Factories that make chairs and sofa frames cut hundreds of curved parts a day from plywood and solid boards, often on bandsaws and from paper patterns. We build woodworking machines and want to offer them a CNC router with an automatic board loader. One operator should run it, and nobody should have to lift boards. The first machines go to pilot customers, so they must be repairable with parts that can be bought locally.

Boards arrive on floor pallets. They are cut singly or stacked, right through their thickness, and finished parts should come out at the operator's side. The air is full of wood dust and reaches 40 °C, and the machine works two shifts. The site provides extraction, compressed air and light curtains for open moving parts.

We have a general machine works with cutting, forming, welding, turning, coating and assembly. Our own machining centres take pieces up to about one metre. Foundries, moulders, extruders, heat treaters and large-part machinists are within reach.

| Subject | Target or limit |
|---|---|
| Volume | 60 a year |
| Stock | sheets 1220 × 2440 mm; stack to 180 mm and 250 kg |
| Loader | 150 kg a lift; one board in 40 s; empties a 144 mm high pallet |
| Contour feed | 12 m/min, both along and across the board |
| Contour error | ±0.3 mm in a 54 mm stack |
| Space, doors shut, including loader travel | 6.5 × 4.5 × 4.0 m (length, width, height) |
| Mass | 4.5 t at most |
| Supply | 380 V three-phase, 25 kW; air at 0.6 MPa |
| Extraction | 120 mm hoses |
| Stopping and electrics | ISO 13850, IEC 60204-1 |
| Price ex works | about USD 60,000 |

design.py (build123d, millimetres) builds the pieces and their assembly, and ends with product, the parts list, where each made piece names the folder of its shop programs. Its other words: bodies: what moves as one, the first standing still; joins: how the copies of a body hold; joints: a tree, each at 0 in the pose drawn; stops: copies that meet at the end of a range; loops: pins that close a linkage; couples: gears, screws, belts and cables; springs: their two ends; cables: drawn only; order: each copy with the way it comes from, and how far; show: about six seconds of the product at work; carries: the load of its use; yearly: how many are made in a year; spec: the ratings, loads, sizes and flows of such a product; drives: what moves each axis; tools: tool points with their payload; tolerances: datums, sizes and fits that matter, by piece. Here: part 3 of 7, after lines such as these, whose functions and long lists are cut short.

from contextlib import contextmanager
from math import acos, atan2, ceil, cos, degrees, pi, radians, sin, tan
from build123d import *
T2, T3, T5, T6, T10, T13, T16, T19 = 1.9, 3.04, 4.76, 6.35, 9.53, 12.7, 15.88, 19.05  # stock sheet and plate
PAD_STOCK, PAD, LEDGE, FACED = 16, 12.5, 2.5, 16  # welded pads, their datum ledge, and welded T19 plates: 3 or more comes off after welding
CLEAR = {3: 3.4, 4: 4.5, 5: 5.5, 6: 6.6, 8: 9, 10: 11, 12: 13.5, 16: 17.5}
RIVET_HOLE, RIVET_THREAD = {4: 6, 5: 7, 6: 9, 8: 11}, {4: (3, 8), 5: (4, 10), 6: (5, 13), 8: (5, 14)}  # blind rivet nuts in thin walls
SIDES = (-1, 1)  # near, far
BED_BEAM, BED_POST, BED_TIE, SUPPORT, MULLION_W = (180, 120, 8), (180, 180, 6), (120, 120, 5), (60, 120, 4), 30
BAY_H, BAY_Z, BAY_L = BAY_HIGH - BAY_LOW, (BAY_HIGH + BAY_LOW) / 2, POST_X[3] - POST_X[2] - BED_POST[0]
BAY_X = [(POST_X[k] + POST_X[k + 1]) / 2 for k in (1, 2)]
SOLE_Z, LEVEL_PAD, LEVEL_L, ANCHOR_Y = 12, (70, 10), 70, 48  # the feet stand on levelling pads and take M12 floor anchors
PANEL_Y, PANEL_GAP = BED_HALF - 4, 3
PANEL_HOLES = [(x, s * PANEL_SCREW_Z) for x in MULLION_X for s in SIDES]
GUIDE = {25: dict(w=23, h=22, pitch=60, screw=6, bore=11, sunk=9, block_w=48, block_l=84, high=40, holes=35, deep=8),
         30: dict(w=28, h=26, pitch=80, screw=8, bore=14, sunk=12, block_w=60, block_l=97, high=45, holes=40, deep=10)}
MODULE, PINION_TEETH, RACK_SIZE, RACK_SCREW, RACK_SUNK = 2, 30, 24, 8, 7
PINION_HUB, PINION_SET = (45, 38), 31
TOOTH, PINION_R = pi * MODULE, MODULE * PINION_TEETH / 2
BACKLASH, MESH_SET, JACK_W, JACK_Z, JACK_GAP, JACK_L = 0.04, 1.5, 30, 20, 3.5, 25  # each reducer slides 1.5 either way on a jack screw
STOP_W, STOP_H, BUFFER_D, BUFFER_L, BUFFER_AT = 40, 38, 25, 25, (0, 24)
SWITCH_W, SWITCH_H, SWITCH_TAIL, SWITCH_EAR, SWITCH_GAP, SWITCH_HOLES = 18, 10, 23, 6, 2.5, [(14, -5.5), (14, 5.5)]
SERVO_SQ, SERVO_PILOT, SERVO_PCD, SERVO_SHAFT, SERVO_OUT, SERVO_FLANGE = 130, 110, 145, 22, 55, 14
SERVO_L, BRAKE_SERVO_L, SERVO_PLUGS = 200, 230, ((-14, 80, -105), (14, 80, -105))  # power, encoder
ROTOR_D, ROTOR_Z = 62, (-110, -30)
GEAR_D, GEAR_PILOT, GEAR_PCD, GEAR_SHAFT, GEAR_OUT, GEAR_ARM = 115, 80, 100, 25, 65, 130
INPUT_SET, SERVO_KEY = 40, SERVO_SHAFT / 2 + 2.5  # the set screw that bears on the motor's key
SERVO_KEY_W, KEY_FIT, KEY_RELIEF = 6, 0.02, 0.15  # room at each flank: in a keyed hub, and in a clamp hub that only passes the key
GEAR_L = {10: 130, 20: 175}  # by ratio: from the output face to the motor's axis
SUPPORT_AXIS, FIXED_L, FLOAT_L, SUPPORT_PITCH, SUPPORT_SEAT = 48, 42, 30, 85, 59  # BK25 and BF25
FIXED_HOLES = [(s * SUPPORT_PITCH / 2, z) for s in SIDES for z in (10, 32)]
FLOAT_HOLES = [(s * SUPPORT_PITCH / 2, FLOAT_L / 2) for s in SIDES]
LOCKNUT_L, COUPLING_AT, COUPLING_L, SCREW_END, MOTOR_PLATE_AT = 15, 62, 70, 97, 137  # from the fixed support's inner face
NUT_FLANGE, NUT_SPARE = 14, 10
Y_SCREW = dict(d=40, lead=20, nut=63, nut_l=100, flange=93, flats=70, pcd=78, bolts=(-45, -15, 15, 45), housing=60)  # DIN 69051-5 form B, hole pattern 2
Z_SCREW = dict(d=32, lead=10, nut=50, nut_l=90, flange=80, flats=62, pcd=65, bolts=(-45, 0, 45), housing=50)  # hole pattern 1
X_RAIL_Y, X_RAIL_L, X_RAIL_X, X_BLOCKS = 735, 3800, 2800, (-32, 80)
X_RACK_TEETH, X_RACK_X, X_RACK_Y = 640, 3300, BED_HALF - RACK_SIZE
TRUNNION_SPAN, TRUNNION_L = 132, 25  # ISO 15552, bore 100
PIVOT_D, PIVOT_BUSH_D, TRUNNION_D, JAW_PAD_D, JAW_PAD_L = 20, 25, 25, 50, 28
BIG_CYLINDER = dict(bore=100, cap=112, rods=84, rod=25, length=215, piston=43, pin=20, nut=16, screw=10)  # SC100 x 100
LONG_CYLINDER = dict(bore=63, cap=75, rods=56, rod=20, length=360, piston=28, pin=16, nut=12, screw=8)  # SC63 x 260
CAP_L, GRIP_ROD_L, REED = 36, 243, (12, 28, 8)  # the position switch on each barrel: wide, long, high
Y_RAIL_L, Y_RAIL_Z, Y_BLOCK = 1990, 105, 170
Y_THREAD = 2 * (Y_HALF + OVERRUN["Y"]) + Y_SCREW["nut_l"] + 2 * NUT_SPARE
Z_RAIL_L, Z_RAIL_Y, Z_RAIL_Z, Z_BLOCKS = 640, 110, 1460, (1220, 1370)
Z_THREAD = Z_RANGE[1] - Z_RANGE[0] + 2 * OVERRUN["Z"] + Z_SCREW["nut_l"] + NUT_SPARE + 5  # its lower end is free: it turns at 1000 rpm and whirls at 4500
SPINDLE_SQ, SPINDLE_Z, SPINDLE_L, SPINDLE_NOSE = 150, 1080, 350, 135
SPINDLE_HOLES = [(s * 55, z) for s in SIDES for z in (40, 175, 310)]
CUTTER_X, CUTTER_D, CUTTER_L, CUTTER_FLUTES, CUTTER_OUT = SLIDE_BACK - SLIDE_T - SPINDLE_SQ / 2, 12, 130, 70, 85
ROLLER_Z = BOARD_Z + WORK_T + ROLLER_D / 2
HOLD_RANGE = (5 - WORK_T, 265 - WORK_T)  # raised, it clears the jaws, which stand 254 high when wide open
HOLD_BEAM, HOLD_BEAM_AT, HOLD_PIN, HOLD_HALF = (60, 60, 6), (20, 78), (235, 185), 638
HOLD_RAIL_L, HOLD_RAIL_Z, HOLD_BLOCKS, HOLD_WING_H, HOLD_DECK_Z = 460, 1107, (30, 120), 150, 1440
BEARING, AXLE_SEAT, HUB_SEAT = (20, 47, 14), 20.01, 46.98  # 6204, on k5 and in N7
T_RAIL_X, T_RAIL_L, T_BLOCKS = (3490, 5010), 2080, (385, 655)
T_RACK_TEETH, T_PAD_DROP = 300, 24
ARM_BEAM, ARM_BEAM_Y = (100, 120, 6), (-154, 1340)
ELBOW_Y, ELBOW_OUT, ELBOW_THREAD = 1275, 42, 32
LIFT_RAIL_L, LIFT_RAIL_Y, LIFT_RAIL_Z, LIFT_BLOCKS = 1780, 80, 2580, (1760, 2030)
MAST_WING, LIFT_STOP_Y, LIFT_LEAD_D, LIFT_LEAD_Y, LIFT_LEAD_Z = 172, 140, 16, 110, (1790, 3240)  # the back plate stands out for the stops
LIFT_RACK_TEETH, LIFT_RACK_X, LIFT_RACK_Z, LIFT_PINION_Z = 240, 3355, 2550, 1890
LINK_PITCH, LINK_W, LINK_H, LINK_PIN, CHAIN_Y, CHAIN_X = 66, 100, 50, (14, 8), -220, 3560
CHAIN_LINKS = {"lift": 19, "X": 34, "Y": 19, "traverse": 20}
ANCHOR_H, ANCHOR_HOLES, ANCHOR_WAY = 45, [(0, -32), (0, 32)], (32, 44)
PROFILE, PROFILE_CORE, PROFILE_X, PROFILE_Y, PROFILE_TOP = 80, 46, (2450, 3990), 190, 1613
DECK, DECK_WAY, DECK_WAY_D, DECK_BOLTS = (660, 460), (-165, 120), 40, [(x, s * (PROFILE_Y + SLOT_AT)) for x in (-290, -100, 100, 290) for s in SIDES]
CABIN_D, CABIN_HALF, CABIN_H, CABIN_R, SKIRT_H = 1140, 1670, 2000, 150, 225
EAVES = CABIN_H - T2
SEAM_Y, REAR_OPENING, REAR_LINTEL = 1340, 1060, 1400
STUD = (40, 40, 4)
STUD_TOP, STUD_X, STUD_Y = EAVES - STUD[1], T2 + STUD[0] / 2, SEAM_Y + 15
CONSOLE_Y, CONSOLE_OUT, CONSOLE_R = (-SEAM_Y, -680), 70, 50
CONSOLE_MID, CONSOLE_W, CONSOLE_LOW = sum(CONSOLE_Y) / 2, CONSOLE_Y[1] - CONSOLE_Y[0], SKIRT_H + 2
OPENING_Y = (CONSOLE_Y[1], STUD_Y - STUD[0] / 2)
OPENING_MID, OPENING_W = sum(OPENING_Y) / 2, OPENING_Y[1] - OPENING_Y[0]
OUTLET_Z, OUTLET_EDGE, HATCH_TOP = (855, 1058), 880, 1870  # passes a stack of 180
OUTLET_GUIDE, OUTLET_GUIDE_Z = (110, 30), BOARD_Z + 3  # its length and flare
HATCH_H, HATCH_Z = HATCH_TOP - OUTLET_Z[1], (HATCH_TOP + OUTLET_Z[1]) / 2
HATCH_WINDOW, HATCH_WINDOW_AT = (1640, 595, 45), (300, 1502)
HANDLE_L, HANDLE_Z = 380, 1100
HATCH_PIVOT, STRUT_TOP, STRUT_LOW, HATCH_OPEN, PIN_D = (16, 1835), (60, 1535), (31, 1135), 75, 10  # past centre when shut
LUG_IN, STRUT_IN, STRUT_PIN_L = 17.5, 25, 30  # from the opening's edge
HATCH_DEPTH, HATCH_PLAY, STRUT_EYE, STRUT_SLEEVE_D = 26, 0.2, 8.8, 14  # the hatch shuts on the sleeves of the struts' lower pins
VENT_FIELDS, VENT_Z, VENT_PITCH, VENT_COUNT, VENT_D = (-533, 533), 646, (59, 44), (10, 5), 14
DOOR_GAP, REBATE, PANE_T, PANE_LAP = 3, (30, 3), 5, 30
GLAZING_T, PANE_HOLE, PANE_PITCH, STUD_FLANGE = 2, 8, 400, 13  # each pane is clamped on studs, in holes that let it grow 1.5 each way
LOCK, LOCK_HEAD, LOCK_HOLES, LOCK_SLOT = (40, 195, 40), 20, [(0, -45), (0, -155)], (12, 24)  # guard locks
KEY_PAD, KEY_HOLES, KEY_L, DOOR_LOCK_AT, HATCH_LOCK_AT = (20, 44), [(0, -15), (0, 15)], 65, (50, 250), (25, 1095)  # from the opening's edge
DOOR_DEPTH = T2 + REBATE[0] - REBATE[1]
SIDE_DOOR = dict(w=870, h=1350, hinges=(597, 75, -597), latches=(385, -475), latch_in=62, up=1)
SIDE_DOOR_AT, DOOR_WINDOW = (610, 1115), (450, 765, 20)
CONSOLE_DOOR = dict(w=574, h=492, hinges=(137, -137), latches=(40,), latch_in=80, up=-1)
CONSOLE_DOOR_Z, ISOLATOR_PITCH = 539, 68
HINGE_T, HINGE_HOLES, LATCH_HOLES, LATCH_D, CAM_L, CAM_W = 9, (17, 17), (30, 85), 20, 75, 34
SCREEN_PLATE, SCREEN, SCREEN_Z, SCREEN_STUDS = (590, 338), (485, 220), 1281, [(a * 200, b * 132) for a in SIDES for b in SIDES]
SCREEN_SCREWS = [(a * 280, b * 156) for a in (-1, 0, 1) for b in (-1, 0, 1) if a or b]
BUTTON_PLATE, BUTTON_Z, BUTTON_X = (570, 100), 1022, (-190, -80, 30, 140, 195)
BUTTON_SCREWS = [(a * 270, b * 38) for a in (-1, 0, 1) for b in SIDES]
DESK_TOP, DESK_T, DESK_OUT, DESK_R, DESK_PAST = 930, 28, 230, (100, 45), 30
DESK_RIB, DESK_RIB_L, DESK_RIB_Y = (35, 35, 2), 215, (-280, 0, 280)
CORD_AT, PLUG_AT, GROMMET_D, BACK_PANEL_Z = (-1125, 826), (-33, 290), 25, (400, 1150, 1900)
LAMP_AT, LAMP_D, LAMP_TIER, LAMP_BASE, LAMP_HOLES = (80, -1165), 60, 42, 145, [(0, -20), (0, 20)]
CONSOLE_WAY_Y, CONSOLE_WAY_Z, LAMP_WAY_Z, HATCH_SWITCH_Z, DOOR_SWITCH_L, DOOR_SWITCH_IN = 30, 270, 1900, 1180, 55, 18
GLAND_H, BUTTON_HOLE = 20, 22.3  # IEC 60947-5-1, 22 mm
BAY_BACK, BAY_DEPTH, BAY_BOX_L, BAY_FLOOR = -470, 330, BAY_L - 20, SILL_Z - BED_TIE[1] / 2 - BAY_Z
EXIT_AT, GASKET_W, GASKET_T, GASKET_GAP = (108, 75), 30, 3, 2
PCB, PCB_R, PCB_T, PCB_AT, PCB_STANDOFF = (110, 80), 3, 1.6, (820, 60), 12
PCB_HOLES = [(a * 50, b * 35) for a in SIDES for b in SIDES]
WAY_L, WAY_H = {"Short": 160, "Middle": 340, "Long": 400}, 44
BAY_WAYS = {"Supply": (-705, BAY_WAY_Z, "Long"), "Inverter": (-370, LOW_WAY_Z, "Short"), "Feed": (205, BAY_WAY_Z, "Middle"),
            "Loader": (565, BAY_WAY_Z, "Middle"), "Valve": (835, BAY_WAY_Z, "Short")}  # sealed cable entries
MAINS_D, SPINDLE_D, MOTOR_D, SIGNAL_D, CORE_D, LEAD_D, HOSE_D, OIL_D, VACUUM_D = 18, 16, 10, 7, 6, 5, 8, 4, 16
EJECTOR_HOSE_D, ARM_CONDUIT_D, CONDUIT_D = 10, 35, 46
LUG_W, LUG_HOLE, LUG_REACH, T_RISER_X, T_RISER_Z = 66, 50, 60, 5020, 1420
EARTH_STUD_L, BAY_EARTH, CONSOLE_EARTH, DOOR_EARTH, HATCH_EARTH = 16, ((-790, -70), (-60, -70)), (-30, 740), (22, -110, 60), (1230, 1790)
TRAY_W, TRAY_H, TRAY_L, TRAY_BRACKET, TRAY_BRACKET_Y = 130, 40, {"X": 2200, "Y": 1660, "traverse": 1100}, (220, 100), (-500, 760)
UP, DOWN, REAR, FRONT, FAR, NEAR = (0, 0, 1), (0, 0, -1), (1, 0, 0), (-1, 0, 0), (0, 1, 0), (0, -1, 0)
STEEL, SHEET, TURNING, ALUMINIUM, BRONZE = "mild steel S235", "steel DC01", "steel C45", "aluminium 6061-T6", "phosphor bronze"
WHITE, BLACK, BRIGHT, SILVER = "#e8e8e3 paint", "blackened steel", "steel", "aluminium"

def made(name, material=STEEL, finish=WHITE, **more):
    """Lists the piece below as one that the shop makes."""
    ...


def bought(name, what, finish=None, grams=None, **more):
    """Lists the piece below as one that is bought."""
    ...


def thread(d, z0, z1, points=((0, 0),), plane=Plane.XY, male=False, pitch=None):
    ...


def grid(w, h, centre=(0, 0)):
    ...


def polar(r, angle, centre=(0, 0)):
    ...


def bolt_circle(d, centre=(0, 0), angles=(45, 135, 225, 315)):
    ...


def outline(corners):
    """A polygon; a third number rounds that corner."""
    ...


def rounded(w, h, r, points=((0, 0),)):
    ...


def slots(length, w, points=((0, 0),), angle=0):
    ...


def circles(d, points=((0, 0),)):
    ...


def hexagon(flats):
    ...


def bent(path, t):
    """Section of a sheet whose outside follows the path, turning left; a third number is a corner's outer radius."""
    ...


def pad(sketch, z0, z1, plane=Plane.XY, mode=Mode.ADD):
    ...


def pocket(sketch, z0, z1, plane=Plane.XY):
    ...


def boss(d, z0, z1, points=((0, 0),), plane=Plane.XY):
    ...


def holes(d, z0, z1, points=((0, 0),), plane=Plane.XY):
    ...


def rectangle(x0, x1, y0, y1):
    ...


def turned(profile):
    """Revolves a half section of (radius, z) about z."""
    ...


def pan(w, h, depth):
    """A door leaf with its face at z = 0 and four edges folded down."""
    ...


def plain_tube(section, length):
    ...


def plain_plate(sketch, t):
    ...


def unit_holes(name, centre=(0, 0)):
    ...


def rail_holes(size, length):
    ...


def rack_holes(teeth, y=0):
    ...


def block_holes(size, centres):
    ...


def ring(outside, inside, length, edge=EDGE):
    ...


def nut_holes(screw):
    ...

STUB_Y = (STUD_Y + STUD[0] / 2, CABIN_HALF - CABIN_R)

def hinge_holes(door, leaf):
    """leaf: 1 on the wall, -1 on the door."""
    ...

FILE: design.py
FRONT_SPAN = (OPENING_Y[0] - OPENING_MID, SEAM_Y - 1 - OPENING_MID)


@made("Front panel", SHEET)
def make_front_panel():
    with BuildPart() as piece:
        with BuildSketch():
            add(rectangle(*FRONT_SPAN, SKIRT_H + 2, OUTLET_Z[0]))
            with Locations(*[(y, VENT_Z) for y in VENT_FIELDS]), GridLocations(*VENT_PITCH, *VENT_COUNT):
                Circle(VENT_D / 2, mode=Mode.SUBTRACT)
        extrude(amount=T2)
    return piece.part


@made("Outlet jamb", SHEET)
def make_outlet_jamb():
    with BuildPart() as piece:
        pad(bent([(0, SEAM_Y - 1 - OUTLET_EDGE), (0, 0), (CONSOLE_OUT, 0)], T2), 0, OUTLET_Z[1] - OUTLET_Z[0])
    return piece.part


@made("Outlet guide", SHEET)
def make_outlet_guide():
    """Leads a part that lies aside past the console's edge, which is at the origin."""
    length, flare = OUTLET_GUIDE
    return plain_plate(bent([(length, -flare), (0, 2), (0, -flare)], T3), OUTLET_Z[1] - OUTLET_GUIDE_Z)


@made("Front header", SHEET)
def make_front_header():
    return plain_plate(rectangle(*FRONT_SPAN, 0, EAVES - HATCH_TOP), T2)


@made("Rear header", SHEET)
def make_rear_header():
    return plain_plate(rectangle(-REAR_OPENING, REAR_OPENING, 0, EAVES - REAR_LINTEL), T2)


@made("Roof", SHEET)
def make_roof():
    with BuildPart() as piece:
        pad(outline([(0, -CABIN_HALF, CABIN_R), (CABIN_D, -CABIN_HALF, 4), (CABIN_D, CABIN_HALF, 4), (0, CABIN_HALF, CABIN_R)]), 0, T2)
        holes(CLEAR[5], 0, T2, [(LAMP_AT[0] + x, LAMP_AT[1] + y) for x, y in LAMP_HOLES])
        holes(12, 0, T2, [LAMP_AT])
    return piece.part


CONSOLE_PATH = [(T2, EAVES), (-CONSOLE_OUT, EAVES, CONSOLE_R), (-CONSOLE_OUT, CONSOLE_LOW, CONSOLE_R), (T2, CONSOLE_LOW)]


@made("Console face", SHEET)
def make_console_face():
    def face(z):
        return Plane((-CONSOLE_OUT, 0, z), NEAR, FRONT)
    with BuildPart() as piece:
        pad(bent(CONSOLE_PATH, T2), T2 - CONSOLE_W / 2, CONSOLE_W / 2 - T2, Plane.XZ)
        pocket(rounded(SCREEN_PLATE[0] - 56, SCREEN_PLATE[1] - 46, 4), -T2, 0, face(SCREEN_Z))
        holes(RIVET_HOLE[4], -T2, 0, SCREEN_SCREWS, face(SCREEN_Z))
        pocket(rounded(BUTTON_PLATE[0] - 70, BUTTON_PLATE[1] - 46, 4), -T2, 0, face(BUTTON_Z))
        holes(RIVET_HOLE[4], -T2, 0, BUTTON_SCREWS, face(BUTTON_Z))
        pocket(slots(360, 7), -T2, 0, face(DESK_TOP + 14))  # for a keyboard's lead
        holes(GROMMET_D, -T2, 0, [(CONSOLE_MID - CORD_AT[0], 0)], face(CORD_AT[1]))
        pocket(rounded(CONSOLE_DOOR["w"], CONSOLE_DOOR["h"], 2), -T2, 0, face(CONSOLE_DOOR_Z))
        holes(CLEAR[5], -T2, 0, [(-x, y) for x, y in hinge_holes(CONSOLE_DOOR, 1)], face(CONSOLE_DOOR_Z))
    return piece.part


@made("Console near side", SHEET)
def make_console_near_side():
    with BuildPart() as piece:
        pad(outline(CONSOLE_PATH), 0, T2)
        holes(GROMMET_D, 0, T2, [PLUG_AT])
    return piece.part


@made("Console far side", SHEET)
def make_console_far_side():
    return plain_plate(outline(CONSOLE_PATH), T2)


BACK_PANEL_POSTS = {"Console post": -STUD_Y, "Middle post": CONSOLE_Y[1] - STUD[0] / 2}
BACK_PANEL_HOLES = [(y - CONSOLE_MID, z) for y in BACK_PANEL_POSTS.values() for z in BACK_PANEL_Z]


@made("Console back", SHEET)
def make_console_back():
    with BuildPart() as piece:
        pad(rectangle(-STUB_Y[0] - CONSOLE_MID, CONSOLE_W / 2 - 2, SKIRT_H, STUD_TOP), 0, T3)
        holes(CLEAR[5] + 1, 0, T3, BACK_PANEL_HOLES)
        holes(RIVET_HOLE[5], 0, T3, unit_holes("Isolator switch", (0, CONSOLE_DOOR_Z)))
        pocket(slots(WAY_L["Short"], WAY_H, [(CONSOLE_WAY_Y, CONSOLE_WAY_Z)]), 0, T3)  # supply and control cables
        holes(GROMMET_D, 0, T3, [(LAMP_AT[1] - CONSOLE_MID, LAMP_WAY_Z)])
    return piece.part


DESK_PATH = [(0, CONSOLE_W / 2), (-DESK_OUT, CONSOLE_W / 2, DESK_R[1]), (-DESK_OUT, -CONSOLE_W / 2 - DESK_PAST, DESK_R[0]), (0, -CONSOLE_W / 2 - DESK_PAST)]


@made("Desk top", SHEET)
def make_desk_top():
    return plain_plate(outline(DESK_PATH), T2)


@made("Desk rim")
def make_desk_rim():
    return plain_plate(bent(DESK_PATH, T5), DESK_T - T2)


@made("Desk rib")
def make_desk_rib():
    return plain_tube(DESK_RIB, DESK_RIB_L)


@made("Screen plate", SHEET)
def make_screen_plate():
    with BuildPart() as piece:
        pad(rounded(*SCREEN_PLATE, 6), 0, T3)
        pocket(rounded(*SCREEN, 3), 0, T3)
        holes(CLEAR[4], 0, T3, SCREEN_SCREWS)
        holes(5, 0, T3, SCREEN_STUDS)
    return piece.part


@made("Button plate", SHEET)
def make_button_plate():
    with BuildPart() as piece:
        pad(rounded(*BUTTON_PLATE, 6), 0, T3)
        holes(BUTTON_HOLE, 0, T3, [(x, 0) for x in BUTTON_X])
        holes(CLEAR[4], 0, T3, BUTTON_SCREWS)
    return piece.part


def latch_points(door):
    return [(door["latch_in"] - door["w"] / 2, y) for y in door["latches"]]


def door_leaf(door):
    """x runs toward the hinges, z outward."""
    pan(door["w"] - 2 * DOOR_GAP, door["h"] - 2 * DOOR_GAP, DOOR_DEPTH)
    holes(CLEAR[5], -T2, 0, hinge_holes(door, -1) + [(x, y + door["up"] * v) for x, y in latch_points(door) for v in LATCH_HOLES])
    holes(LATCH_D + 0.5, -T2, 0, latch_points(door))


@made("Side door", SHEET)
def make_side_door():
    with BuildPart() as piece:
        door_leaf(SIDE_DOOR)
        pocket(rounded(*DOOR_WINDOW), -T2, 0)
    return piece.part


@made("Console door", SHEET)
def make_console_door():
    with BuildPart() as piece:
        door_leaf(CONSOLE_DOOR)
        pocket(rounded(56, 56, 3), -T2, 0)
        holes(CLEAR[5], -T2, 0, grid(ISOLATOR_PITCH, ISOLATOR_PITCH))
    return piece.part


def rebate(length, switch):
    """An angle behind the opening's edge: the door shuts on it and the cam turns behind it."""
    leg, wall = REBATE
    with BuildPart() as piece:
        pad(outline([(0, 0), (leg, 0), (leg, wall), (wall, wall), (wall, leg), (0, leg)]), -length / 2, length / 2, Plane.YZ)
        if switch:
            holes(12, 0, wall, [(0, DOOR_SWITCH_IN)])  # M12 x 1
    return piece.part


@made("Side door rebate")
def make_side_door_rebate():
    return rebate(SIDE_DOOR["h"], True)


@made("Console door rebate")
def make_console_door_rebate():
    return rebate(CONSOLE_DOOR["h"], False)


WINDOW_AT = (OPENING_MID - HATCH_WINDOW_AT[0], HATCH_WINDOW_AT[1] - HATCH_Z)
HANDLE_AT = (WINDOW_AT[0], HANDLE_Z - HATCH_Z)
HANDLE_HOLES = [(s * HANDLE_L / 2, 0) for s in SIDES]

@made("Hatch", SHEET)
def make_hatch():
    """Seen from the front."""
    with BuildPart() as piece:
        pan(OPENING_W - 2 * DOOR_GAP, HATCH_H - 2 * DOOR_GAP, HATCH_DEPTH)
        pocket(rounded(*HATCH_WINDOW, [WINDOW_AT]), -T2, 0)
        holes(CLEAR[8], -T2, 0, [(HANDLE_AT[0] + x, HANDLE_AT[1]) for x, _ in HANDLE_HOLES])
        holes(PIN_D + 0.2, -OPENING_W, OPENING_W, [(HATCH_PIVOT[1] - HATCH_Z, -HATCH_PIVOT[0])], Plane.YZ)
        pocket(rounded(2 * STRUT_SLEEVE_D, STRUT_SLEEVE_D, 1, [(STRUT_LOW[1] - HATCH_Z, -STRUT_LOW[0])]), -OPENING_W, OPENING_W, Plane.YZ)
    return piece.part


@made("Strut lug")
def make_strut_lug():
    """Welded inside the hatch; the origin is at the strut's pin."""
    with BuildPart() as piece:
        pad(outline([(T2 - STRUT_TOP[0], -60), (14, -12, 5), (14, 12, 5), (T2 - STRUT_TOP[0], 60)]), -T5 / 2, T5 / 2)
        holes(8.2, -T5, T5)
    return piece.part


def pane_studs(window):
    """Evenly along each side of a window."""
    w, h = window[0] + PANE_LAP, window[1] + PANE_LAP
    across, up = [[side * ((k + 0.5) / ceil(side / PANE_PITCH) - 0.5) for k in range(ceil(side / PANE_PITCH))] for side in (w, h)]
    return [(x, s * h / 2) for x in across for s in SIDES] + [(s * w / 2, y) for y in up for s in SIDES]


def pane_outline(window, hole):
    return rounded(window[0] + 2 * PANE_LAP, window[1] + 2 * PANE_LAP, window[2]) - circles(hole, pane_studs(window))


def pane(window):
    return plain_plate(pane_outline(window, PANE_HOLE), PANE_T)


def pane_rim(window, hole, t):
    return plain_plate(pane_outline(window, hole) - rounded(*window), t)


@made("Hatch frame", SHEET)
def make_hatch_frame():
    return pane_rim(HATCH_WINDOW, CLEAR[6], T2)


@made("Door frame", SHEET)
def make_door_frame():
    return pane_rim(DOOR_WINDOW, CLEAR[6], T2)


@made("Lock plate")
def make_lock_plate():
    """Carries a guard lock; the key passes the origin, and the cabin's frame lies toward +x."""
    with BuildPart() as piece:
        pad(rounded(72, 144, 4, [(12, -100)]), 0, T6)
        holes(5, 0, T6, LOCK_HOLES)
    return piece.part


@made("Key pad")
def make_key_pad():
    with BuildPart() as piece:
        pad(rounded(*KEY_PAD, 3), 0, T5)
        holes(4, 0, T5, KEY_HOLES)
    return piece.part


@made("Hatch pane", "PC", "#0c1212 plastic")
def make_hatch_pane():
    return pane(HATCH_WINDOW)


@made("Door pane", "PC", "#0c1212 plastic")
def make_door_pane():
    return pane(DOOR_WINDOW)


@made("Valve board", "FR4", "green")
def make_valve_board():
    """Switches the four 24 V valves: grippers, hold-down, vacuum, blow-off."""
    with BuildPart() as piece:
        pad(rounded(*PCB, PCB_R), 0, PCB_T)
        holes(3.2, 0, PCB_T, PCB_HOLES)
    return piece.part


# ======================================================================== standard parts
CAP_HEAD = {3: (5.5, 2.5), 4: (7, 3), 5: (8.5, 4), 6: (10, 5), 8: (13, 6), 10: (16, 8), 12: (18, 10), 16: (24, 14)}  # across, key
BUTTON_HEAD = {4: (7.6, 2.5), 5: (9.5, 3), 6: (10.5, 4), 8: (14, 5)}
HEXAGON_HEAD = {10: (16, 6.4)}  # across flats, high
NUT = {5: (8, 4.7), 8: (13, 6.8), 10: (16, 8.4), 12: (18, 10.8), 16: (24, 14.8)}  # across flats, high
WASHER = {8: (8.4, 16, 1.6), 10: (10.5, 20, 2)}  # bore, across, thick
SHOULDER = {10: (8, 13, 16, 7, 5), 16: (12, 18, 24, 11, 8), 20: (16, 22, 30, 14, 10)}  # ISO 7379: thread and its length, head and its height, key
STANDARD = {"Cap screw": "ISO4762", "Button screw": "ISO7380", "Countersunk screw": "ISO10642", "Set screw": "ISO4026", "Hexagon screw": "ISO4017",
            "Nut": "ISO4032", "Lock nut": "ISO7040"}


def make_cap_screw(d, length):
    head, key = CAP_HEAD[d]
    with BuildPart() as piece:
        turned([(0, -length), (d / 2, -length), (d / 2, 0), (head / 2, 0), (head / 2, d), (0, d)])
        pocket(hexagon(key), 0.45 * d, d)
    return piece.part


def make_button_screw(d, length):
    (head, key), high = BUTTON_HEAD[d], 0.55 * d
    with BuildPart() as piece:
        turned([(0, -length), (d / 2, -length), (d / 2, 0), (head / 2, 0), (head / 2, 0.25 * high), (0.45 * d, high), (0, high)])
        pocket(hexagon(key), 0.4 * high, high)
    return piece.part


def make_countersunk_screw(d, length):
    with BuildPart() as piece:
        turned([(0, -length), (d / 2, -length), (d / 2, -0.62 * d), (1.12 * d, 0), (0, 0)])
        pocket(hexagon(BUTTON_HEAD[d][1]), -0.44 * d, 0)
    return piece.part


def make_hexagon_screw(d, length):
    flats, high = HEXAGON_HEAD[d]
    with BuildPart() as piece:
        boss(d, -length, 0)
        pad(hexagon(flats), 0, high)
    return piece.part


def make_set_screw(d, length):
    with BuildPart() as piece:
        boss(d, -length, 0)
        pocket(hexagon(d / 2), -0.6 * d, 0)
    return piece.part


def make_nut(d):
    with BuildPart() as piece:
        pad(hexagon(NUT[d][0]), 0, NUT[d][1])
        holes(d, 0, NUT[d][1])
    return piece.part


def make_lock_nut(d):
    flats, high = NUT[d]
    with BuildPart() as piece:
        pad(hexagon(flats), 0, high)
        turned([(0, high), (0.47 * flats, high), (0.4 * flats, high + 0.3 * d), (0, high + 0.3 * d)])
        holes(d, 0, high + 0.3 * d)
    return piece.part


def make_washer(d):
    bore, across, thick = WASHER[d]
    return plain_plate(circles(across) - circles(bore), thick)


def make_rivet_nut(d):
    """Set flush, swollen into its hole; the thin head and the bulge behind the wall aren't drawn"""
    start, end = RIVET_THREAD[d]
    with BuildPart() as piece:
        boss(RIVET_HOLE[d] + 0.04, -end, 0)
        holes(d, -end, 0)
        holes(CLEAR[d], -start, 0)
    return piece.part


def make_dowel(d, length):
    with BuildPart() as piece:
        boss(d, 0, length)
        chamfer(piece.edges().filter_by(GeomType.CIRCLE), d / 10)
    return piece.part


@bought("Levelling screw", "machine foot M16 x 60 with swivel pad 70 and hexagon end, 20 kN", "zinc steel", 400, threads=thread(16, LEVEL_PAD[1], LEVEL_L, male=True))
def make_levelling_screw():
    across, high = LEVEL_PAD
    with BuildPart() as piece:
        turned([(0, 0), (across / 2, 0), (across / 2, high / 2), (15, high), (8, high), (8, LEVEL_L), (0, LEVEL_L)])
        pad(hexagon(10), LEVEL_L, LEVEL_L + 10)
    return piece.part


@bought("Weld stud", "weld stud M5 x 16 with a 13 flange", BRIGHT, 3.5, material=STEEL, threads=thread(5, 2, 16, male=True))
def make_weld_stud():
    with BuildPart() as piece:
        boss(STUD_FLANGE, 0, 1.2)
        boss(5, 0, 16)
    return piece.part


@bought("Clinch stud", "STUD M5x15")
def make_clinch_stud():
    return plain_plate(circles(5), 15)


@bought("Standoff", "STANDOFF M3x12")
def make_standoff():
    return plain_plate(circles(4.2) - circles(3), PCB_STANDOFF)


@bought("T-nut", "T-slot nut, slot 8, M8", "zinc steel", 14, threads=thread(8, 3, -6))
def make_t_nut():
    """z = 0 bears under the slot's lips."""
    with BuildPart() as piece:
        pad(outline([(-5.5, -6), (5.5, -6), (9, -2.5), (9, 0), (3.9, 0), (3.9, 3), (-3.9, 3), (-3.9, 0), (-9, 0), (-9, -2.5)]), -11, 11, Plane.YZ)
        holes(8, -6, 3)
    return piece.part


def shoulder_screw(d, length):
    """z = 0 is where the shoulder seats; it is ground to f9."""
    screw, screw_l, head, high, key = SHOULDER[d]
    with BuildPart() as piece:
        boss(screw, -screw_l, 0)
        boss(d - 0.05, 0, length)
        boss(head, length, length + high)
        pocket(hexagon(key), length + 0.4 * high, length + high)
    return piece.part


def shoulder_thread(d):
    return thread(SHOULDER[d][0], 0, -SHOULDER[d][1], male=True)


@bought("Jaw clevis bolt", "shoulder screw 20 x 40, M16", BLACK, 200, threads=shoulder_thread(20))
def make_jaw_clevis_bolt():
    return shoulder_screw(BIG_CYLINDER["pin"], 2 * BIG_CYLINDER["pin"])


@bought("Hold-down clevis bolt", "shoulder screw 16 x 32, M12", BLACK, 100, threads=shoulder_thread(16))
def make_hold_down_clevis_bolt():
    return shoulder_screw(LONG_CYLINDER["pin"], 2 * LONG_CYLINDER["pin"])


@bought("Hatch pivot", "shoulder screw 10 x 8, M8", BLACK, 19, threads=shoulder_thread(PIN_D))
def make_hatch_pivot():
    return shoulder_screw(PIN_D, 8)


@bought("Strut pin", "shoulder screw 10 x 30, M8", BLACK, 33, threads=shoulder_thread(PIN_D))
def make_strut_pin():
    return shoulder_screw(PIN_D, STRUT_PIN_L)


@bought("Strut top pin", "shoulder screw 10 x 10, M8", BLACK, 21, threads=shoulder_thread(PIN_D))
def make_strut_top_pin():
    return shoulder_screw(PIN_D, 10)


@bought("Handle", "bow handle 380, M8", "#d0202c plastic", 260, threads=thread(8, 0, 21, HANDLE_HOLES))
def make_handle():
    half = HANDLE_L / 2 + 12
    with BuildPart() as piece:
        pad(bent([(half, 0), (half, 58, 34), (-half, 58, 34), (-half, 0)], 24), -15, 15, Plane.XZ)
        holes(8, 0, 21, HANDLE_HOLES)
    return piece.part


def grommet(hole, wall, bore, longer=0):
    """Its flange lies on z = 0; longer draws it out for a slot."""
    def section(d):
        return slots(d + longer, d) if longer else circles(d)
    with BuildPart() as piece:
        pad(section(hole + 8), 0, 3)
        pad(section(hole), -wall, 0)
        pad(section(hole + 1.4), -wall - 2, -wall)
        if bore:
            pocket(section(bore), -wall - 2, 3)
    return piece.part


@bought("Cord grommet", "cord-grip grommet for a 25 hole, bore 5", "black rubber", 5, material="rubber EPDM")
def make_cord_grommet():
    return grommet(GROMMET_D, T2, LEAD_D)


@bought("Lamp grommet", "cord-grip grommet for a 25 hole in 3 mm sheet, bore 5", "black rubber", 5, material="rubber EPDM")
def make_lamp_grommet():
    return grommet(GROMMET_D, T3, LEAD_D)


@bought("Supply gland", "cable gland M25 x 1.5 with strain relief, clamps 13 to 18", "black plastic", 25, threads=thread(25, 0, -10, male=True, pitch=1.5))
def make_supply_gland():
    with BuildPart() as piece:
        turned([(0, -10), (12.5, -10), (12.5, 0), (16, 0), (16, GLAND_H, 5), (0, GLAND_H)])
        pad(hexagon(33), 0, 5)
        holes(MAINS_D, -10, GLAND_H)
    return piece.part


@bought("Gland nut", "gland lock nut M25 x 1.5", "black plastic", 4, threads=thread(25, 0, 6, pitch=1.5))
def make_gland_nut():
    return plain_plate(hexagon(32) - circles(25), 6)


@bought("Beam grommet", "open grommet for a 25 hole in an 8 mm wall", "black rubber", 4, material="rubber EPDM")
def make_beam_grommet():
    return grommet(GROMMET_D, BED_BEAM[2], GROMMET_D - 3)


@bought("Column grommet", "open grommet for a 16 hole in 12 mm plate", "black rubber", 2, material="rubber EPDM")
def make_column_grommet():
    return grommet(LIFT_LEAD_D, PAD, LIFT_LEAD_D - 4)


@bought("Arm grommet", "open grommet for a 32 hole in a 6 mm wall", "black rubber", 5, material="rubber EPDM")
def make_arm_grommet():
    return grommet(ELBOW_THREAD, ARM_BEAM[2], ELBOW_THREAD - 5)


@bought("Deck grommet", "open grommet for a 40 hole in 12 mm plate", "black rubber", 7, material="rubber EPDM")
def make_deck_grommet():
    return grommet(DECK_WAY_D, T13, DECK_WAY_D - 4)


@bought("Conduit grommet", "grip grommet for a 50 hole, for conduit 46", "black rubber", 8, material="rubber EPDM")
def make_conduit_grommet():
    return grommet(LUG_HOLE, T6, CONDUIT_D)


@bought("Short slot grommet", "edge grommet for a slot 160 x 44", "black rubber", 12, material="rubber EPDM")
def make_short_slot_grommet():
    return grommet(WAY_H, T3, WAY_H - 4, WAY_L["Short"] - WAY_H)


def cable_entry(name):
    """Its membrane is pierced for each cable, and closes round it."""
    x, z, size = BAY_WAYS[name]
    with BuildPart() as piece:
        add(grommet(WAY_H, T3, 0, WAY_L[size] - WAY_H))
        for run in CABLES:
            points = [point for _, point, _ in run["through"]]
            for a, b in zip(points, points[1:]):
                u, v = a[0] - BAY_X[1] - x, a[2] - BAY_Z - z
                if (a[1] < BAY_BACK) != (b[1] < BAY_BACK) and abs(u) < WAY_L[size] / 2 and abs(v) < WAY_H / 2:
                    holes(run["d"], -T3 - 2, 3, [(u, v)])
    return piece.part


ENTRY = {size: f"snap-in membrane grommet plate IP54 for a slot {length} x {WAY_H}" for size, length in WAY_L.items()}


@bought("Supply entry", ENTRY["Long"], "black rubber", 160, material="rubber EPDM")
def make_supply_entry():
    return cable_entry("Supply")


@bought("Inverter entry", ENTRY["Short"], "black rubber", 65, material="rubber EPDM")
def make_inverter_entry():
    return cable_entry("Inverter")


@bought("Feed entry", ENTRY["Middle"], "black rubber", 140, material="rubber EPDM")
def make_feed_entry():
    return cable_entry("Feed")


@bought("Loader entry", ENTRY["Middle"], "black rubber", 140, material="rubber EPDM")
def make_loader_entry():
    return cable_entry("Loader")


@bought("Valve entry", ENTRY["Short"], "black rubber", 65, material="rubber EPDM")
def make_valve_entry():
    return cable_entry("Valve")


@bought("Panel gasket", "self-adhesive closed-cell foam tape 30 x 3", "black rubber", 60, material="foam")
def make_panel_gasket():
    w, h = BAY_L - 2 * PANEL_GAP, BAY_H - 2 * PANEL_GAP
    return plain_plate(rounded(w, h, 4) - rounded(w - 2 * GASKET_W, h - 2 * GASKET_W, 1) - circles(CLEAR[5] + 1, PANEL_HOLES), GASKET_T)


GLAZING = "self-adhesive glazing tape 30 x 2"


@bought("Hatch glazing", GLAZING, "black rubber", 320, material="rubber EPDM")
def make_hatch_glazing():
    return pane_rim(HATCH_WINDOW, STUD_FLANGE + 1, GLAZING_T)


@bought("Door glazing", GLAZING, "black rubber", 175, material="rubber EPDM")
def make_door_glazing():
    return pane_rim(DOOR_WINDOW, STUD_FLANGE + 1, GLAZING_T)


@bought("Earth stud", "earth stud M6 on a weld plate, with nut, washers and ring lug", BRIGHT, 9, material=STEEL)
def make_earth_stud():
    with BuildPart() as piece:
        pad(rounded(26, 50, 4), 0, 3)
        pad(hexagon(10), 3, 10)
        boss(6, 0, EARTH_STUD_L)
    return piece.part


@bought("Bearing inner ring", "BEARING 6204")
def make_bearing_inner_ring():
    return plain_plate(circles(28.6) - circles(BEARING[0]), BEARING[2])


@bought("Bearing outer ring", "BEARING 6204")
def make_bearing_outer_ring():
    return ring(BEARING[1], 28.7, BEARING[2], 0.3)


# ======================================================================== guides, racks, screws
def rail_section(size, play=0):
    w, h = GUIDE[size]["w"] / 2 + play, GUIDE[size]["h"]
    flank = [(w, 0), (w, 0.35 * h + play), (w - 3, 0.45 * h + play), (w - 3, 0.6 * h - play), (w, 0.72 * h - play), (w, h + play)]
    return outline(flank + [(-y, z) for y, z in reversed(flank)])


def rail(size, length):
    g = GUIDE[size]
    with BuildPart() as piece:
        pad(rail_section(size), -length / 2, length / 2, Plane.YZ)
        holes(g["screw"] + 1, 0, g["h"], rail_holes(size, length))
        holes(g["bore"], g["h"] - g["sunk"], g["h"], rail_holes(size, length))
    return piece.part


def guide_block(size):
    """The end plates carry the wipers; grease nipples and bellows aren't drawn"""
    g = GUIDE[size]
    w, half = g["block_w"] / 2, g["block_l"] / 2
    with BuildPart() as piece:
        pad(rectangle(-w, w, 7, g["high"]), 13 - half, half - 13, Plane.YZ)
        pad(rectangle(1 - w, w - 1, 7, g["high"] - 2), -half, half, Plane.YZ)
        pocket(rail_section(size, 0.04), -half, half, Plane.YZ)
        holes(g["screw"], g["high"] - g["deep"] - 1, g["high"], block_holes(size, [(0, 0)]))
    return piece.part


def block_threads(size):
    return thread(GUIDE[size]["screw"], GUIDE[size]["high"], GUIDE[size]["high"] - GUIDE[size]["deep"], block_holes(size, [(0, 0)]))


@bought("X rail", "linear guide rail HGR30 x 3800, hardened and ground", BRIGHT, 17000)
def make_x_rail():
    return rail(30, X_RAIL_L)


@bought("Y rail", "linear guide rail HGR30 x 1990, hardened and ground", BRIGHT, 8900)
def make_y_rail():
    return rail(30, Y_RAIL_L)


@bought("Z rail", "linear guide rail HGR25 x 640, hardened and ground", BRIGHT, 2050)
def make_z_rail():
    return rail(25, Z_RAIL_L)


@bought("Hold-down rail", "linear guide rail HGR25 x 460, hardened and ground", BRIGHT, 1480)
def make_hold_down_rail():
    return rail(25, HOLD_RAIL_L)


@bought("Traverse rail", "linear guide rail HGR25 x 2080, hardened and ground", "#3a3f44 paint", 6680)
def make_traverse_rail():
    return rail(25, T_RAIL_L)


@bought("Lift rail", "linear guide rail HGR25 x 1780, hardened and ground", "#3a3f44 paint", 5710)
def make_lift_rail():
    return rail(25, LIFT_RAIL_L)


@bought("Large block", "linear ball guide block HGH30CA with wipers", BRIGHT, 880, threads=block_threads(30))
def make_large_block():
    return guide_block(30)


@bought("Small block", "linear ball guide block HGH25CA with wipers", BRIGHT, 510, threads=block_threads(25))
def make_small_block():
    return guide_block(25)


def rack(teeth):
    """Its back lies at y = 0; 20 degree flanks. Its butted lengths are drawn as one"""
    half, lean, line = teeth * TOOTH / 2, tan(radians(20)) * MODULE, RACK_SIZE - MODULE
    tooth = [(TOOTH / 4 - 1.25 * lean, line - 1.25 * MODULE), (TOOTH / 4 + lean, RACK_SIZE)]
    tooth += [(TOOTH - x, y) for x, y in reversed(tooth)]
    edge = [(k * TOOTH + x - half, y) for k in range(teeth) for x, y in tooth]
    with BuildPart() as piece:
        pad(outline([(-half, 0), (half, 0), (half, tooth[0][1]), *reversed(edge), (-half, tooth[0][1])]), 0, RACK_SIZE)
        with Locations(*[(*p, RACK_SIZE) for p in rack_holes(teeth, RACK_SCREW)]):
            CounterBoreHole(3.5, 5.5, RACK_SUNK)
    return piece.part


RACK_SET = "rack and pinion set, module 2, 24 wide, hardened and ground"


@bought("X rack", RACK_SET, BLACK, 16300)
def make_x_rack():
    return rack(X_RACK_TEETH)


@bought("Traverse rack", RACK_SET, BLACK, 7640)
def make_traverse_rack():
    return rack(T_RACK_TEETH)


@bought("Lift rack", RACK_SET, BLACK, 6100)
def make_lift_rack():
    return rack(LIFT_RACK_TEETH)


@bought("Pinion", RACK_SET, BLACK, 540, threads=thread(6, PINION_HUB[0] / 2, GEAR_SHAFT / 2, [(0, PINION_SET)], Plane.XZ))
def make_pinion():
    """Bore 25 with a DIN 6885 keyway."""
    def spread(r):
        at_pitch, here = radians(20), acos(min(PINION_R * cos(radians(20)) / r, 1))
        return degrees((TOOTH / 2 - BACKLASH) / (2 * PINION_R) + tan(at_pitch) - at_pitch - tan(here) + here)
    radii = [PINION_R + MODULE * k for k in (-1.25, -0.85, -0.3, 0.35, 1)]
    tooth = [(r, -spread(r)) for r in radii] + [(r, spread(r)) for r in reversed(radii)]
    with BuildPart() as piece:
        pad(outline([polar(r, a + 360 * k / PINION_TEETH) for k in range(PINION_TEETH) for r, a in tooth]), 0, RACK_SIZE)
        boss(PINION_HUB[0], RACK_SIZE, PINION_HUB[1])
        holes(GEAR_SHAFT, 0, PINION_HUB[1])
        pocket(rectangle(0, GEAR_SHAFT / 2 + 3.3, -4, 4), 0, PINION_HUB[1])
        holes(6, 0, PINION_HUB[0], [(0, PINION_SET)], Plane.XZ)
    return piece.part


def reducer_name(ratio):
    return f"right-angle planetary reducer, size 120, {ratio}:1"


def reducer_threads(ratio):
    return thread(10, 0, 19, bolt_circle(GEAR_PCD)) + thread(8, GEAR_ARM, GEAR_ARM - 19, bolt_circle(SERVO_PCD, (0, GEAR_L[ratio])), Plane.YZ)


def reducer(ratio):
    """The output looks down from z = 0; the motor comes from +x."""
    high, half = GEAR_L[ratio], SERVO_SQ / 2
    with BuildPart() as piece:
        boss(GEAR_PILOT - 0.04, -4, 0)
        boss(GEAR_D, 0, high - 60)
        pad(rounded(120, 120, 12), high - 60, high + 60)
        boss(110, 60, GEAR_ARM - 25, [(0, high)], Plane.YZ)
        pad(rectangle(-half, half, high - half, high + half), GEAR_ARM - 25, GEAR_ARM, Plane.YZ)
        holes(35.06, -4, high)
        holes(50.06, -30, GEAR_ARM, [(0, high)], Plane.YZ)
        holes(12, high, high + half, [(GEAR_ARM - INPUT_SET, 0)])  # the ways to the input's set screw
        holes(12, 0, half, [(GEAR_ARM - INPUT_SET, high)], Plane.XZ)
        holes(SERVO_PILOT, GEAR_ARM - 6, GEAR_ARM, [(0, high)], Plane.YZ)
        holes(10, 0, 19, bolt_circle(GEAR_PCD))
        holes(8, GEAR_ARM - 19, GEAR_ARM, bolt_circle(SERVO_PCD, (0, high)), Plane.YZ)
    return piece.part


def reducer_output(ratio):
    with BuildPart() as piece:
        boss(35, -5, GEAR_L[ratio] - 25.1)
        boss(GEAR_SHAFT, -GEAR_OUT, -5)
        pad(rectangle(0, GEAR_SHAFT / 2 + 3, -4, 4), 2 - GEAR_OUT, -20)
    return piece.part


INPUT_THREAD = thread(6, -25, -SERVO_KEY - 0.3, [(0, INPUT_SET)], Plane.XZ)


def servo_keyway(z0, z1, room):
    half = SERVO_KEY_W / 2 + room
    pocket(rectangle(-half, half, 0, SERVO_KEY + 0.3), z0, z1)


def reducer_input():
    """Keyed hollow shaft; z = 0 is the motor's flange."""
    with BuildPart() as piece:
        boss(50, 10, GEAR_ARM + 20)
        holes(SERVO_SHAFT, 10, SERVO_OUT + 3)
        servo_keyway(10, SERVO_OUT + 3, KEY_FIT)
        holes(6, -25, 0, [(0, INPUT_SET)], Plane.XZ)
    return piece.part


@bought("Reducer", reducer_name(10), "black paint", 10000, threads=reducer_threads(10))
def make_reducer():
    return reducer(10)


@bought("Reducer output", reducer_name(10), BRIGHT, 1300)
def make_reducer_output():
    return reducer_output(10)


@bought("Reducer input", reducer_name(10), BRIGHT, 1900, threads=INPUT_THREAD)
def make_reducer_input():
    return reducer_input()


@bought("Lift reducer", reducer_name(20), "black paint", 12000, threads=reducer_threads(20))
def make_lift_reducer():
    return reducer(20)


@bought("Lift reducer output", reducer_name(20), BRIGHT, 1600)
def make_lift_reducer_output():
    return reducer_output(20)


@bought("Lift reducer input", reducer_name(20), BRIGHT, 1900, threads=INPUT_THREAD)
def make_lift_reducer_input():
    return reducer_input()


def servo(length):
    """The shaft looks along +z from the flange at z = 0; the keyed sockets for power and encoder lie on +y and look back."""
    with BuildPart() as piece:
        with BuildSketch():
            Rectangle(SERVO_SQ, SERVO_SQ)
            chamfer(vertices(), 44)
        extrude(amount=35 - length)
        pad(rounded(SERVO_SQ, SERVO_SQ, 8), -SERVO_FLANGE, 0)
        boss(SERVO_PILOT - 0.04, 0, 5)
        boss(96, -length, 35 - length)
        for x, y, z in SERVO_PLUGS:
            pad(rectangle(x - 12, x + 12, SERVO_SQ / 2 - 15, y + 12), z + 25, z + 50)
            boss(22, z, z + 25, [(x, y)])
        holes(CLEAR[8], -SERVO_FLANGE, 0, bolt_circle(SERVO_PCD))
        holes(30.06, -130, 5)
        holes(ROTOR_D + 1, ROTOR_Z[0] - 0.1, ROTOR_Z[1] + 0.1)
    return piece.part


def servo_shaft():
    with BuildPart() as piece:
        boss(30, -129.9, 4)
        boss(ROTOR_D, *ROTOR_Z)
        boss(SERVO_SHAFT, 4, SERVO_OUT)
        pad(rectangle(-SERVO_KEY_W / 2, SERVO_KEY_W / 2, 0, SERVO_KEY), 14, SERVO_OUT - 2)  # DIN 6885 key 6 x 6
    return piece.part


SERVO = "AC servo motor 130, 380 V 2 kW 6 A, 9.55 N m, 17-bit multi-turn absolute encoder"
BRAKE_SERVO = "AC servo motor 130, 380 V 1.5 kW 4.5 A, 7.16 N m, 17-bit multi-turn absolute encoder, 24 V spring brake 15 N m"


@bought("Servo", SERVO, "black paint", 7900)
def make_servo():
    return servo(SERVO_L)


@bought("Servo shaft", SERVO, BRIGHT, 2300)
def make_servo_shaft():
    return servo_shaft()


@bought("Brake servo", BRAKE_SERVO, "black paint", 8300)
def make_brake_servo():
    return servo(BRAKE_SERVO_L)


@bought("Brake servo shaft", BRAKE_SERVO, BRIGHT, 2300)
def make_brake_servo_shaft():
    return servo_shaft()


def ball_screw(screw, length, floating=True):
    """z = 0 is the shoulder at the fixed support; the ball groove isn't drawn"""
    with BuildPart() as piece:
        boss(screw["d"], -length, 0)
        boss(25, 0, FIXED_L + LOCKNUT_L)
        if floating:
            boss(25.02, -length - FLOAT_L, -length)  # m6 in the floating bearing
        boss(20, 0, SCREW_END)
    return piece.part


def ball_nut(screw):
    """z = 0 is the flange's outer face."""
    with BuildPart() as piece:
        pad(circles(screw["flange"]) & rectangle(-screw["flange"], screw["flange"], -screw["flats"] / 2, screw["flats"] / 2), -NUT_FLANGE, 0)
        boss(screw["nut"] - 0.04, -screw["nut_l"], 0)
        holes(screw["d"] + 0.1, -screw["nut_l"], 0)
        holes(CLEAR[8], -NUT_FLANGE, 0, nut_holes(screw))
    return piece.part


Y_SET, Z_SET = "ball screw 40 x 20 with wiped flange nut", "ball screw 32 x 10 with wiped flange nut"


@bought("Y ball screw", Y_SET, BRIGHT, 15000, threads=thread(25, FIXED_L, FIXED_L + LOCKNUT_L, male=True, pitch=1.5))
def make_y_ball_screw():
    return ball_screw(Y_SCREW, Y_THREAD)


@bought("Y ball nut", Y_SET, BRIGHT, 1700)
def make_y_ball_nut():
    return ball_nut(Y_SCREW)


@bought("Z ball screw", Z_SET, BRIGHT, 2800, threads=thread(25, FIXED_L, FIXED_L + LOCKNUT_L, male=True, pitch=1.5))
def make_z_ball_screw():
    return ball_screw(Z_SCREW, Z_THREAD, floating=False)


@bought("Z ball nut", Z_SET, BRIGHT, 1000)
def make_z_ball_nut():
    return ball_nut(Z_SCREW)


def screw_support(length, bolts):
    """It stands on y = -SUPPORT_AXIS."""
    seat = SUPPORT_SEAT - SUPPORT_AXIS
    with BuildPart() as piece:
        pad(outline([(-53, -SUPPORT_AXIS), (53, -SUPPORT_AXIS), (53, seat), (32, seat), (32, 32), (-32, 32), (-32, seat), (-53, seat)]), 0, length)
        holes(41.06, 0, length)
        holes(CLEAR[10], -seat, SUPPORT_AXIS, bolts, Plane.XZ)
    return piece.part


FIXED_UNIT, FLOAT_UNIT = "bearing unit BK25, paired angular-contact bearings 7205, sealed", "bearing unit BF25, floating bearing 6205, sealed"


@bought("Fixed support", FIXED_UNIT, BLACK, 2100)
def make_fixed_support():
    return screw_support(FIXED_L, FIXED_HOLES)


@bought("Fixed support rings", FIXED_UNIT, BRIGHT, 270)
def make_fixed_support_rings():
    return ring(41, 25, FIXED_L)


@bought("Floating support", FLOAT_UNIT, BLACK, 1350)
def make_floating_support():
    return screw_support(FLOAT_L, FLOAT_HOLES)


@bought("Floating support ring", FLOAT_UNIT, BRIGHT, 130)
def make_floating_support_ring():
    return ring(41, 25, FLOAT_L)


@bought("Locknut", "bearing locknut M25 x 1.5", BLACK, 70, threads=thread(25, 0, LOCKNUT_L, pitch=1.5))
def make_locknut():
    return plain_plate(hexagon(36) - circles(25), LOCKNUT_L)


@bought("Coupling", "clamp-hub disc coupling 56 x 70, bores 20 and 22, 50 N m", SILVER, 380)
def make_coupling():
    """Its clamps carry the torque, 29 N m at the servo's peak, without backlash; the motor's key lies free in its groove."""
    with BuildPart() as piece:
        turned([(10, 0), (28, 0), (28, 28), (22, 28), (22, 42), (28, 42), (28, COUPLING_L), (SERVO_SHAFT / 2, COUPLING_L), (SERVO_SHAFT / 2, 37), (10, 37)])
        servo_keyway(37, COUPLING_L, KEY_RELIEF)
    return piece.part


@bought("Buffer", "polyurethane buffer 25 x 25 on a steel base, M8 stud, 30 J in 10 mm", "#b88a30 plastic", 32, threads=thread(8, 0, -16, male=True))
def make_buffer():
    with BuildPart() as piece:
        turned([(0, -16), (4, -16), (4, 0), (BUFFER_D / 2, 0), (BUFFER_D / 2, BUFFER_L, 3), (0, BUFFER_L)])
    return piece.part


@bought("Limit switch", "flat inductive proximity sensor 32 x 18 x 10, 24 V PNP, range 5", "#e07818 plastic", 25)
def make_limit_switch():
    """It senses upward at the origin; the lead leaves along x."""
    half = SWITCH_W / 2
    with BuildPart() as piece:
        pad(rectangle(-half, SWITCH_TAIL, -half, half), 0, SWITCH_EAR)
        pad(rectangle(-half, half, -half, half), 0, SWITCH_H)
        holes(CLEAR[3], 0, SWITCH_EAR, SWITCH_HOLES)
    return piece.part


@bought("Door switch", "inductive safety sensor M12, 24 V, two channels, range 4", "brass", 35, threads=thread(12, 0, -DOOR_SWITCH_L, male=True, pitch=1))
def make_door_switch():
    """Its sensing face lies at z = 0."""
    with BuildPart() as piece:
        boss(12, -DOOR_SWITCH_L, 0)
    return piece.part


@bought("Switch nut", "thin nut M12 x 1", "brass", 4, threads=thread(12, 0, 4, pitch=1))
def make_switch_nut():
    """Locks the door switch once its gap is set."""
    return plain_plate(hexagon(17) - circles(12), 4)


# ======================================================================== spindle and air cylinders
SPINDLE = "motor spindle 380 V 12 kW 26 A, 18000 rpm, base speed 12000, ER32, with fan, air seal and thermistor"


@bought("Spindle", SPINDLE, SILVER, 27000, threads=thread(10, SPINDLE_SQ / 2, SPINDLE_SQ / 2 - 20, SPINDLE_HOLES, Plane.YZ))
def make_spindle():
    half = SPINDLE_SQ / 2
    with BuildPart() as piece:
        pad(rounded(SPINDLE_SQ, SPINDLE_SQ, 8), 0, SPINDLE_L)
        turned([(0, -80), (42, -80), (55, -68), (55, 0), (0, 0)])
        boss(140, SPINDLE_L, SPINDLE_L + 70)
        pad(rectangle(-half - 45, -half, -45, 45), SPINDLE_L - 100, SPINDLE_L - 10)
        holes(45.06, -80, 200)
        holes(10, half - 20, half, SPINDLE_HOLES, Plane.YZ)
    return piece.part


@bought("Spindle shaft", SPINDLE, BRIGHT, 5000, threads=thread(40, 10 - SPINDLE_NOSE, 30 - SPINDLE_NOSE, male=True, pitch=1.5))
def make_spindle_shaft():
    """Nose to DIN 6499, ER32: an 8 degree cone and M40 x 1.5."""
    end = 10 - SPINDLE_NOSE
    with BuildPart() as piece:
        turned([(0, 199.9), (0, end + 60), (11.5, end + 60), (11.5, end + 32), (16, end), (20, end), (20, end + 22), (22.5, end + 22), (22.5, 199.9)])
    return piece.part


@bought("Collet", "slit clamp collet ER32, DIN 6499 B, 12 mm", BRIGHT, 140)
def make_collet():
    with BuildPart() as piece:
        turned([(CUTTER_D / 2, 0), (12, 0), (12, 4), (16, 4), (16, 10), (11.5, 42), (CUTTER_D / 2, 42)])
        pocket(rectangle(0, 17, -0.3, 0.3), 0, 42)
    return piece.part


@bought("Collet nut", "collet nut ER32", BLACK, 170, threads=thread(40, 25, 10, pitch=1.5))
def make_collet_nut():
    with BuildPart() as piece:
        turned([(12.2, 0), (22, 0), (25, 3), (25, 25), (20, 25), (20, 4), (12.2, 4)])
    return piece.part


@bought("Cutter", "contour cutter 12 x 70 x 130, solid carbide, ground", BRIGHT, 165)
def make_cutter():
    with BuildPart() as piece:
        boss(CUTTER_D, -CUTTER_OUT, CUTTER_L - CUTTER_OUT)
        for s in SIDES:
            pocket(outline([(2 * s, 0), (7 * s, -1.2 * s), (7 * s, 7 * s), (0, 7 * s)]), -CUTTER_OUT, CUTTER_FLUTES - CUTTER_OUT)
    return piece.part


def cylinder_cap(size, z0):
    pad(rounded(size["cap"], size["cap"], 8), z0, z0 + CAP_L)
    boss(16, -size["cap"] / 2 - 12, 0, [(0, z0 + CAP_L / 2)], Plane.YZ)  # push-in port


def cylinder_barrel(size):
    """The rod leaves downward at z = 0."""
    top, rods = size["length"] - CAP_L, grid(size["rods"], size["rods"])
    cylinder_cap(size, 0)
    boss(size["bore"] + 7, CAP_L, top)
    boss(size["screw"], CAP_L, top, rods)
    pad(rectangle(size["bore"] / 2 + 1, size["bore"] / 2 + 3.5 + REED[2], -REED[0] / 2, REED[0] / 2), top - 2 - REED[1], top - 2)
    holes(size["bore"], CAP_L, top)
    holes(size["rod"] + 0.08, 0, CAP_L)

def cylinder_rod(size, length):
    """Piston, rod and clevis; the origin is at the clevis pin, which lies along y."""
    pin, gap = size["pin"], size["pin"] + 0.4  # DIN 71752
    with BuildPart() as piece:
        boss(size["bore"] - 0.08, length, length + size["piston"])
        boss(size["rod"], 3 * pin, length)
        pad(outline([(-pin, -pin, pin - 2), (pin, -pin, pin - 2), (pin, 3.2 * pin), (-pin, 3.2 * pin)]), -pin, pin, Plane.XZ)
        pocket(rectangle(-pin, pin, -pin, 2.2 * pin), -gap / 2, gap / 2, Plane.XZ)
        holes(pin + 0.08, -pin, pin, plane=Plane.XZ)
    return piece.part


GRIP_CYLINDER, HOLD_CYLINDER = "air cylinder SC100 x 100 with front trunnion, clevis and 24 V reed switch", "air cylinder SC63 x 260 with clevis and 24 V reed switch"


@bought("Gripper cylinder", GRIP_CYLINDER, SILVER, 2700)
def make_gripper_cylinder():
    half = TRUNNION_SPAN / 2
    with BuildPart() as piece:
        boss(34, -half, half, [(0, CAP_L / 2)], Plane.XZ)
        boss(TRUNNION_D - 0.06, -half - TRUNNION_L, half + TRUNNION_L, [(0, CAP_L / 2)], Plane.XZ)
        cylinder_barrel(BIG_CYLINDER)
    return piece.part


@bought("Gripper cylinder cap", GRIP_CYLINDER, "black paint", 850)
def make_gripper_cylinder_cap():
    with BuildPart() as piece:
        cylinder_cap(BIG_CYLINDER, BIG_CYLINDER["length"] - CAP_L)
    return piece.part


@bought("Gripper rod", GRIP_CYLINDER, "chrome", 1700)
def make_gripper_rod():
    return cylinder_rod(BIG_CYLINDER, GRIP_ROD_L)


@bought("Hold-down cylinder", HOLD_CYLINDER, SILVER, 1900, threads=thread(8, 0, 18, grid(LONG_CYLINDER["rods"], LONG_CYLINDER["rods"])))
def make_hold_down_cylinder():
    with BuildPart() as piece:
        cylinder_cap(LONG_CYLINDER, LONG_CYLINDER["length"] - CAP_L)
        cylinder_barrel(LONG_CYLINDER)
        holes(8, 0, 18, grid(LONG_CYLINDER["rods"], LONG_CYLINDER["rods"]))
    return piece.part


@bought("Hold-down rod", HOLD_CYLINDER, "chrome", 1100)
def make_hold_down_rod():
    return cylinder_rod(LONG_CYLINDER, HOLD_DECK_Z + CAP_L - HOLD_RANGE[0] - ROLLER_Z - HOLD_PIN[1])


# ======================================================================== loader fittings
def link_cheeks(inner, x0, x1, pin_x):
    """A pair of side plates, round about their pins, which are tight in the outer ones."""
    half, r = LINK_W / 2, LINK_H / 2
    side = circles(LINK_H, [(pin_x, 0)]) + rectangle(x0, x1, -r, r)
    for s in SIDES:
        if inner:
            pad(side - circles(LINK_PIN[0] + 0.2, [(pin_x, 0)]), *sorted((s * (half - 8.2), s * (half - 4.2))))
        else:
            pad(side - circles(LINK_PIN[0], [(pin_x, 0)]), *sorted((s * (half - 4), s * half)))


CHAIN = "energy chain 35 x 80, R125, self-supporting to 2 m, with end brackets"


@bought("Chain link", CHAIN, "black plastic", 95)
def make_chain_link():
    """Its pins lie along z, at x = 0 and x = LINK_PITCH. Their barbs and the bend stops aren't drawn"""
    half, r = LINK_W / 2, LINK_H / 2
    with BuildPart() as piece:
        pad(rectangle(-r, r, -half, half) - rectangle(5 - r, r - 5, 8.2 - half, half - 8.2), r + 1, LINK_PITCH - r - 1, Plane.YZ)
        pad(rectangle(-r, r, 8.6 - half, half - 8.6) - rectangle(5 - r, r - 5, -half, half), 10, LINK_PITCH - 10, Plane.YZ)
        link_cheeks(False, 0, r + 2, 0)
        link_cheeks(True, LINK_PITCH - r - 2, LINK_PITCH, LINK_PITCH)
    return piece.part


@bought("Chain pin", "pivot button for energy chain 35 x 80", "#c8b060 plastic", 1.3)
def make_chain_pin():
    return plain_plate(circles(LINK_PIN[0] + 0.06), LINK_PIN[1])


def chain_anchor(inner):
    """Its pin lies along z at the origin, its foot at x = -ANCHOR_H."""
    half, r = LINK_W / 2, LINK_H / 2
    with BuildPart() as piece:
        pad(rectangle(-r, r, -half, half) - rounded(*ANCHOR_WAY, 6) - circles(CLEAR[6], ANCHOR_HOLES), -ANCHOR_H, 5 - ANCHOR_H, Plane.YZ)
        link_cheeks(inner, -ANCHOR_H, 0, 0)
    return piece.part


@bought("Chain fixed end", CHAIN, "black plastic", 70)
def make_chain_fixed_end():
    return chain_anchor(True)


@bought("Chain moving end", CHAIN, "black plastic", 70)
def make_chain_moving_end():
    return chain_anchor(False)


for chained in TRAY_L:
    bought(f"{chained.capitalize()} chain end", f"{CHAIN}, {CHAIN_LINKS[chained]} links", "black plastic", 70)


@bought("Conduit elbow", "conduit elbow M32 x 1.5", "black plastic", 70, threads=thread(32, 0, -10, male=True, pitch=1.5))
def make_conduit_elbow():
    with BuildPart() as piece:
        turned([(0, -10), (16, -10), (16, 0), (33, 0), (33, 12), (27, 12), (27, ELBOW_OUT + 27, 12), (0, ELBOW_OUT + 27)])
        boss(44, 0, 70, [(0, ELBOW_OUT)], Plane.YZ)
        holes(26, -10, ELBOW_OUT)
        holes(36, 0, 70, [(0, ELBOW_OUT)], Plane.YZ)
    return piece.part


@bought("Profile cap", "end cap for 80 x 80 profile, with ribbed plug", "black plastic", 35)
def make_profile_cap():
    with BuildPart() as piece:
        pad(rounded(PROFILE, PROFILE, 3), 0, 4)
        boss(PROFILE_CORE + 0.08, -12, 0)  # its ribs aren't drawn
    return piece.part
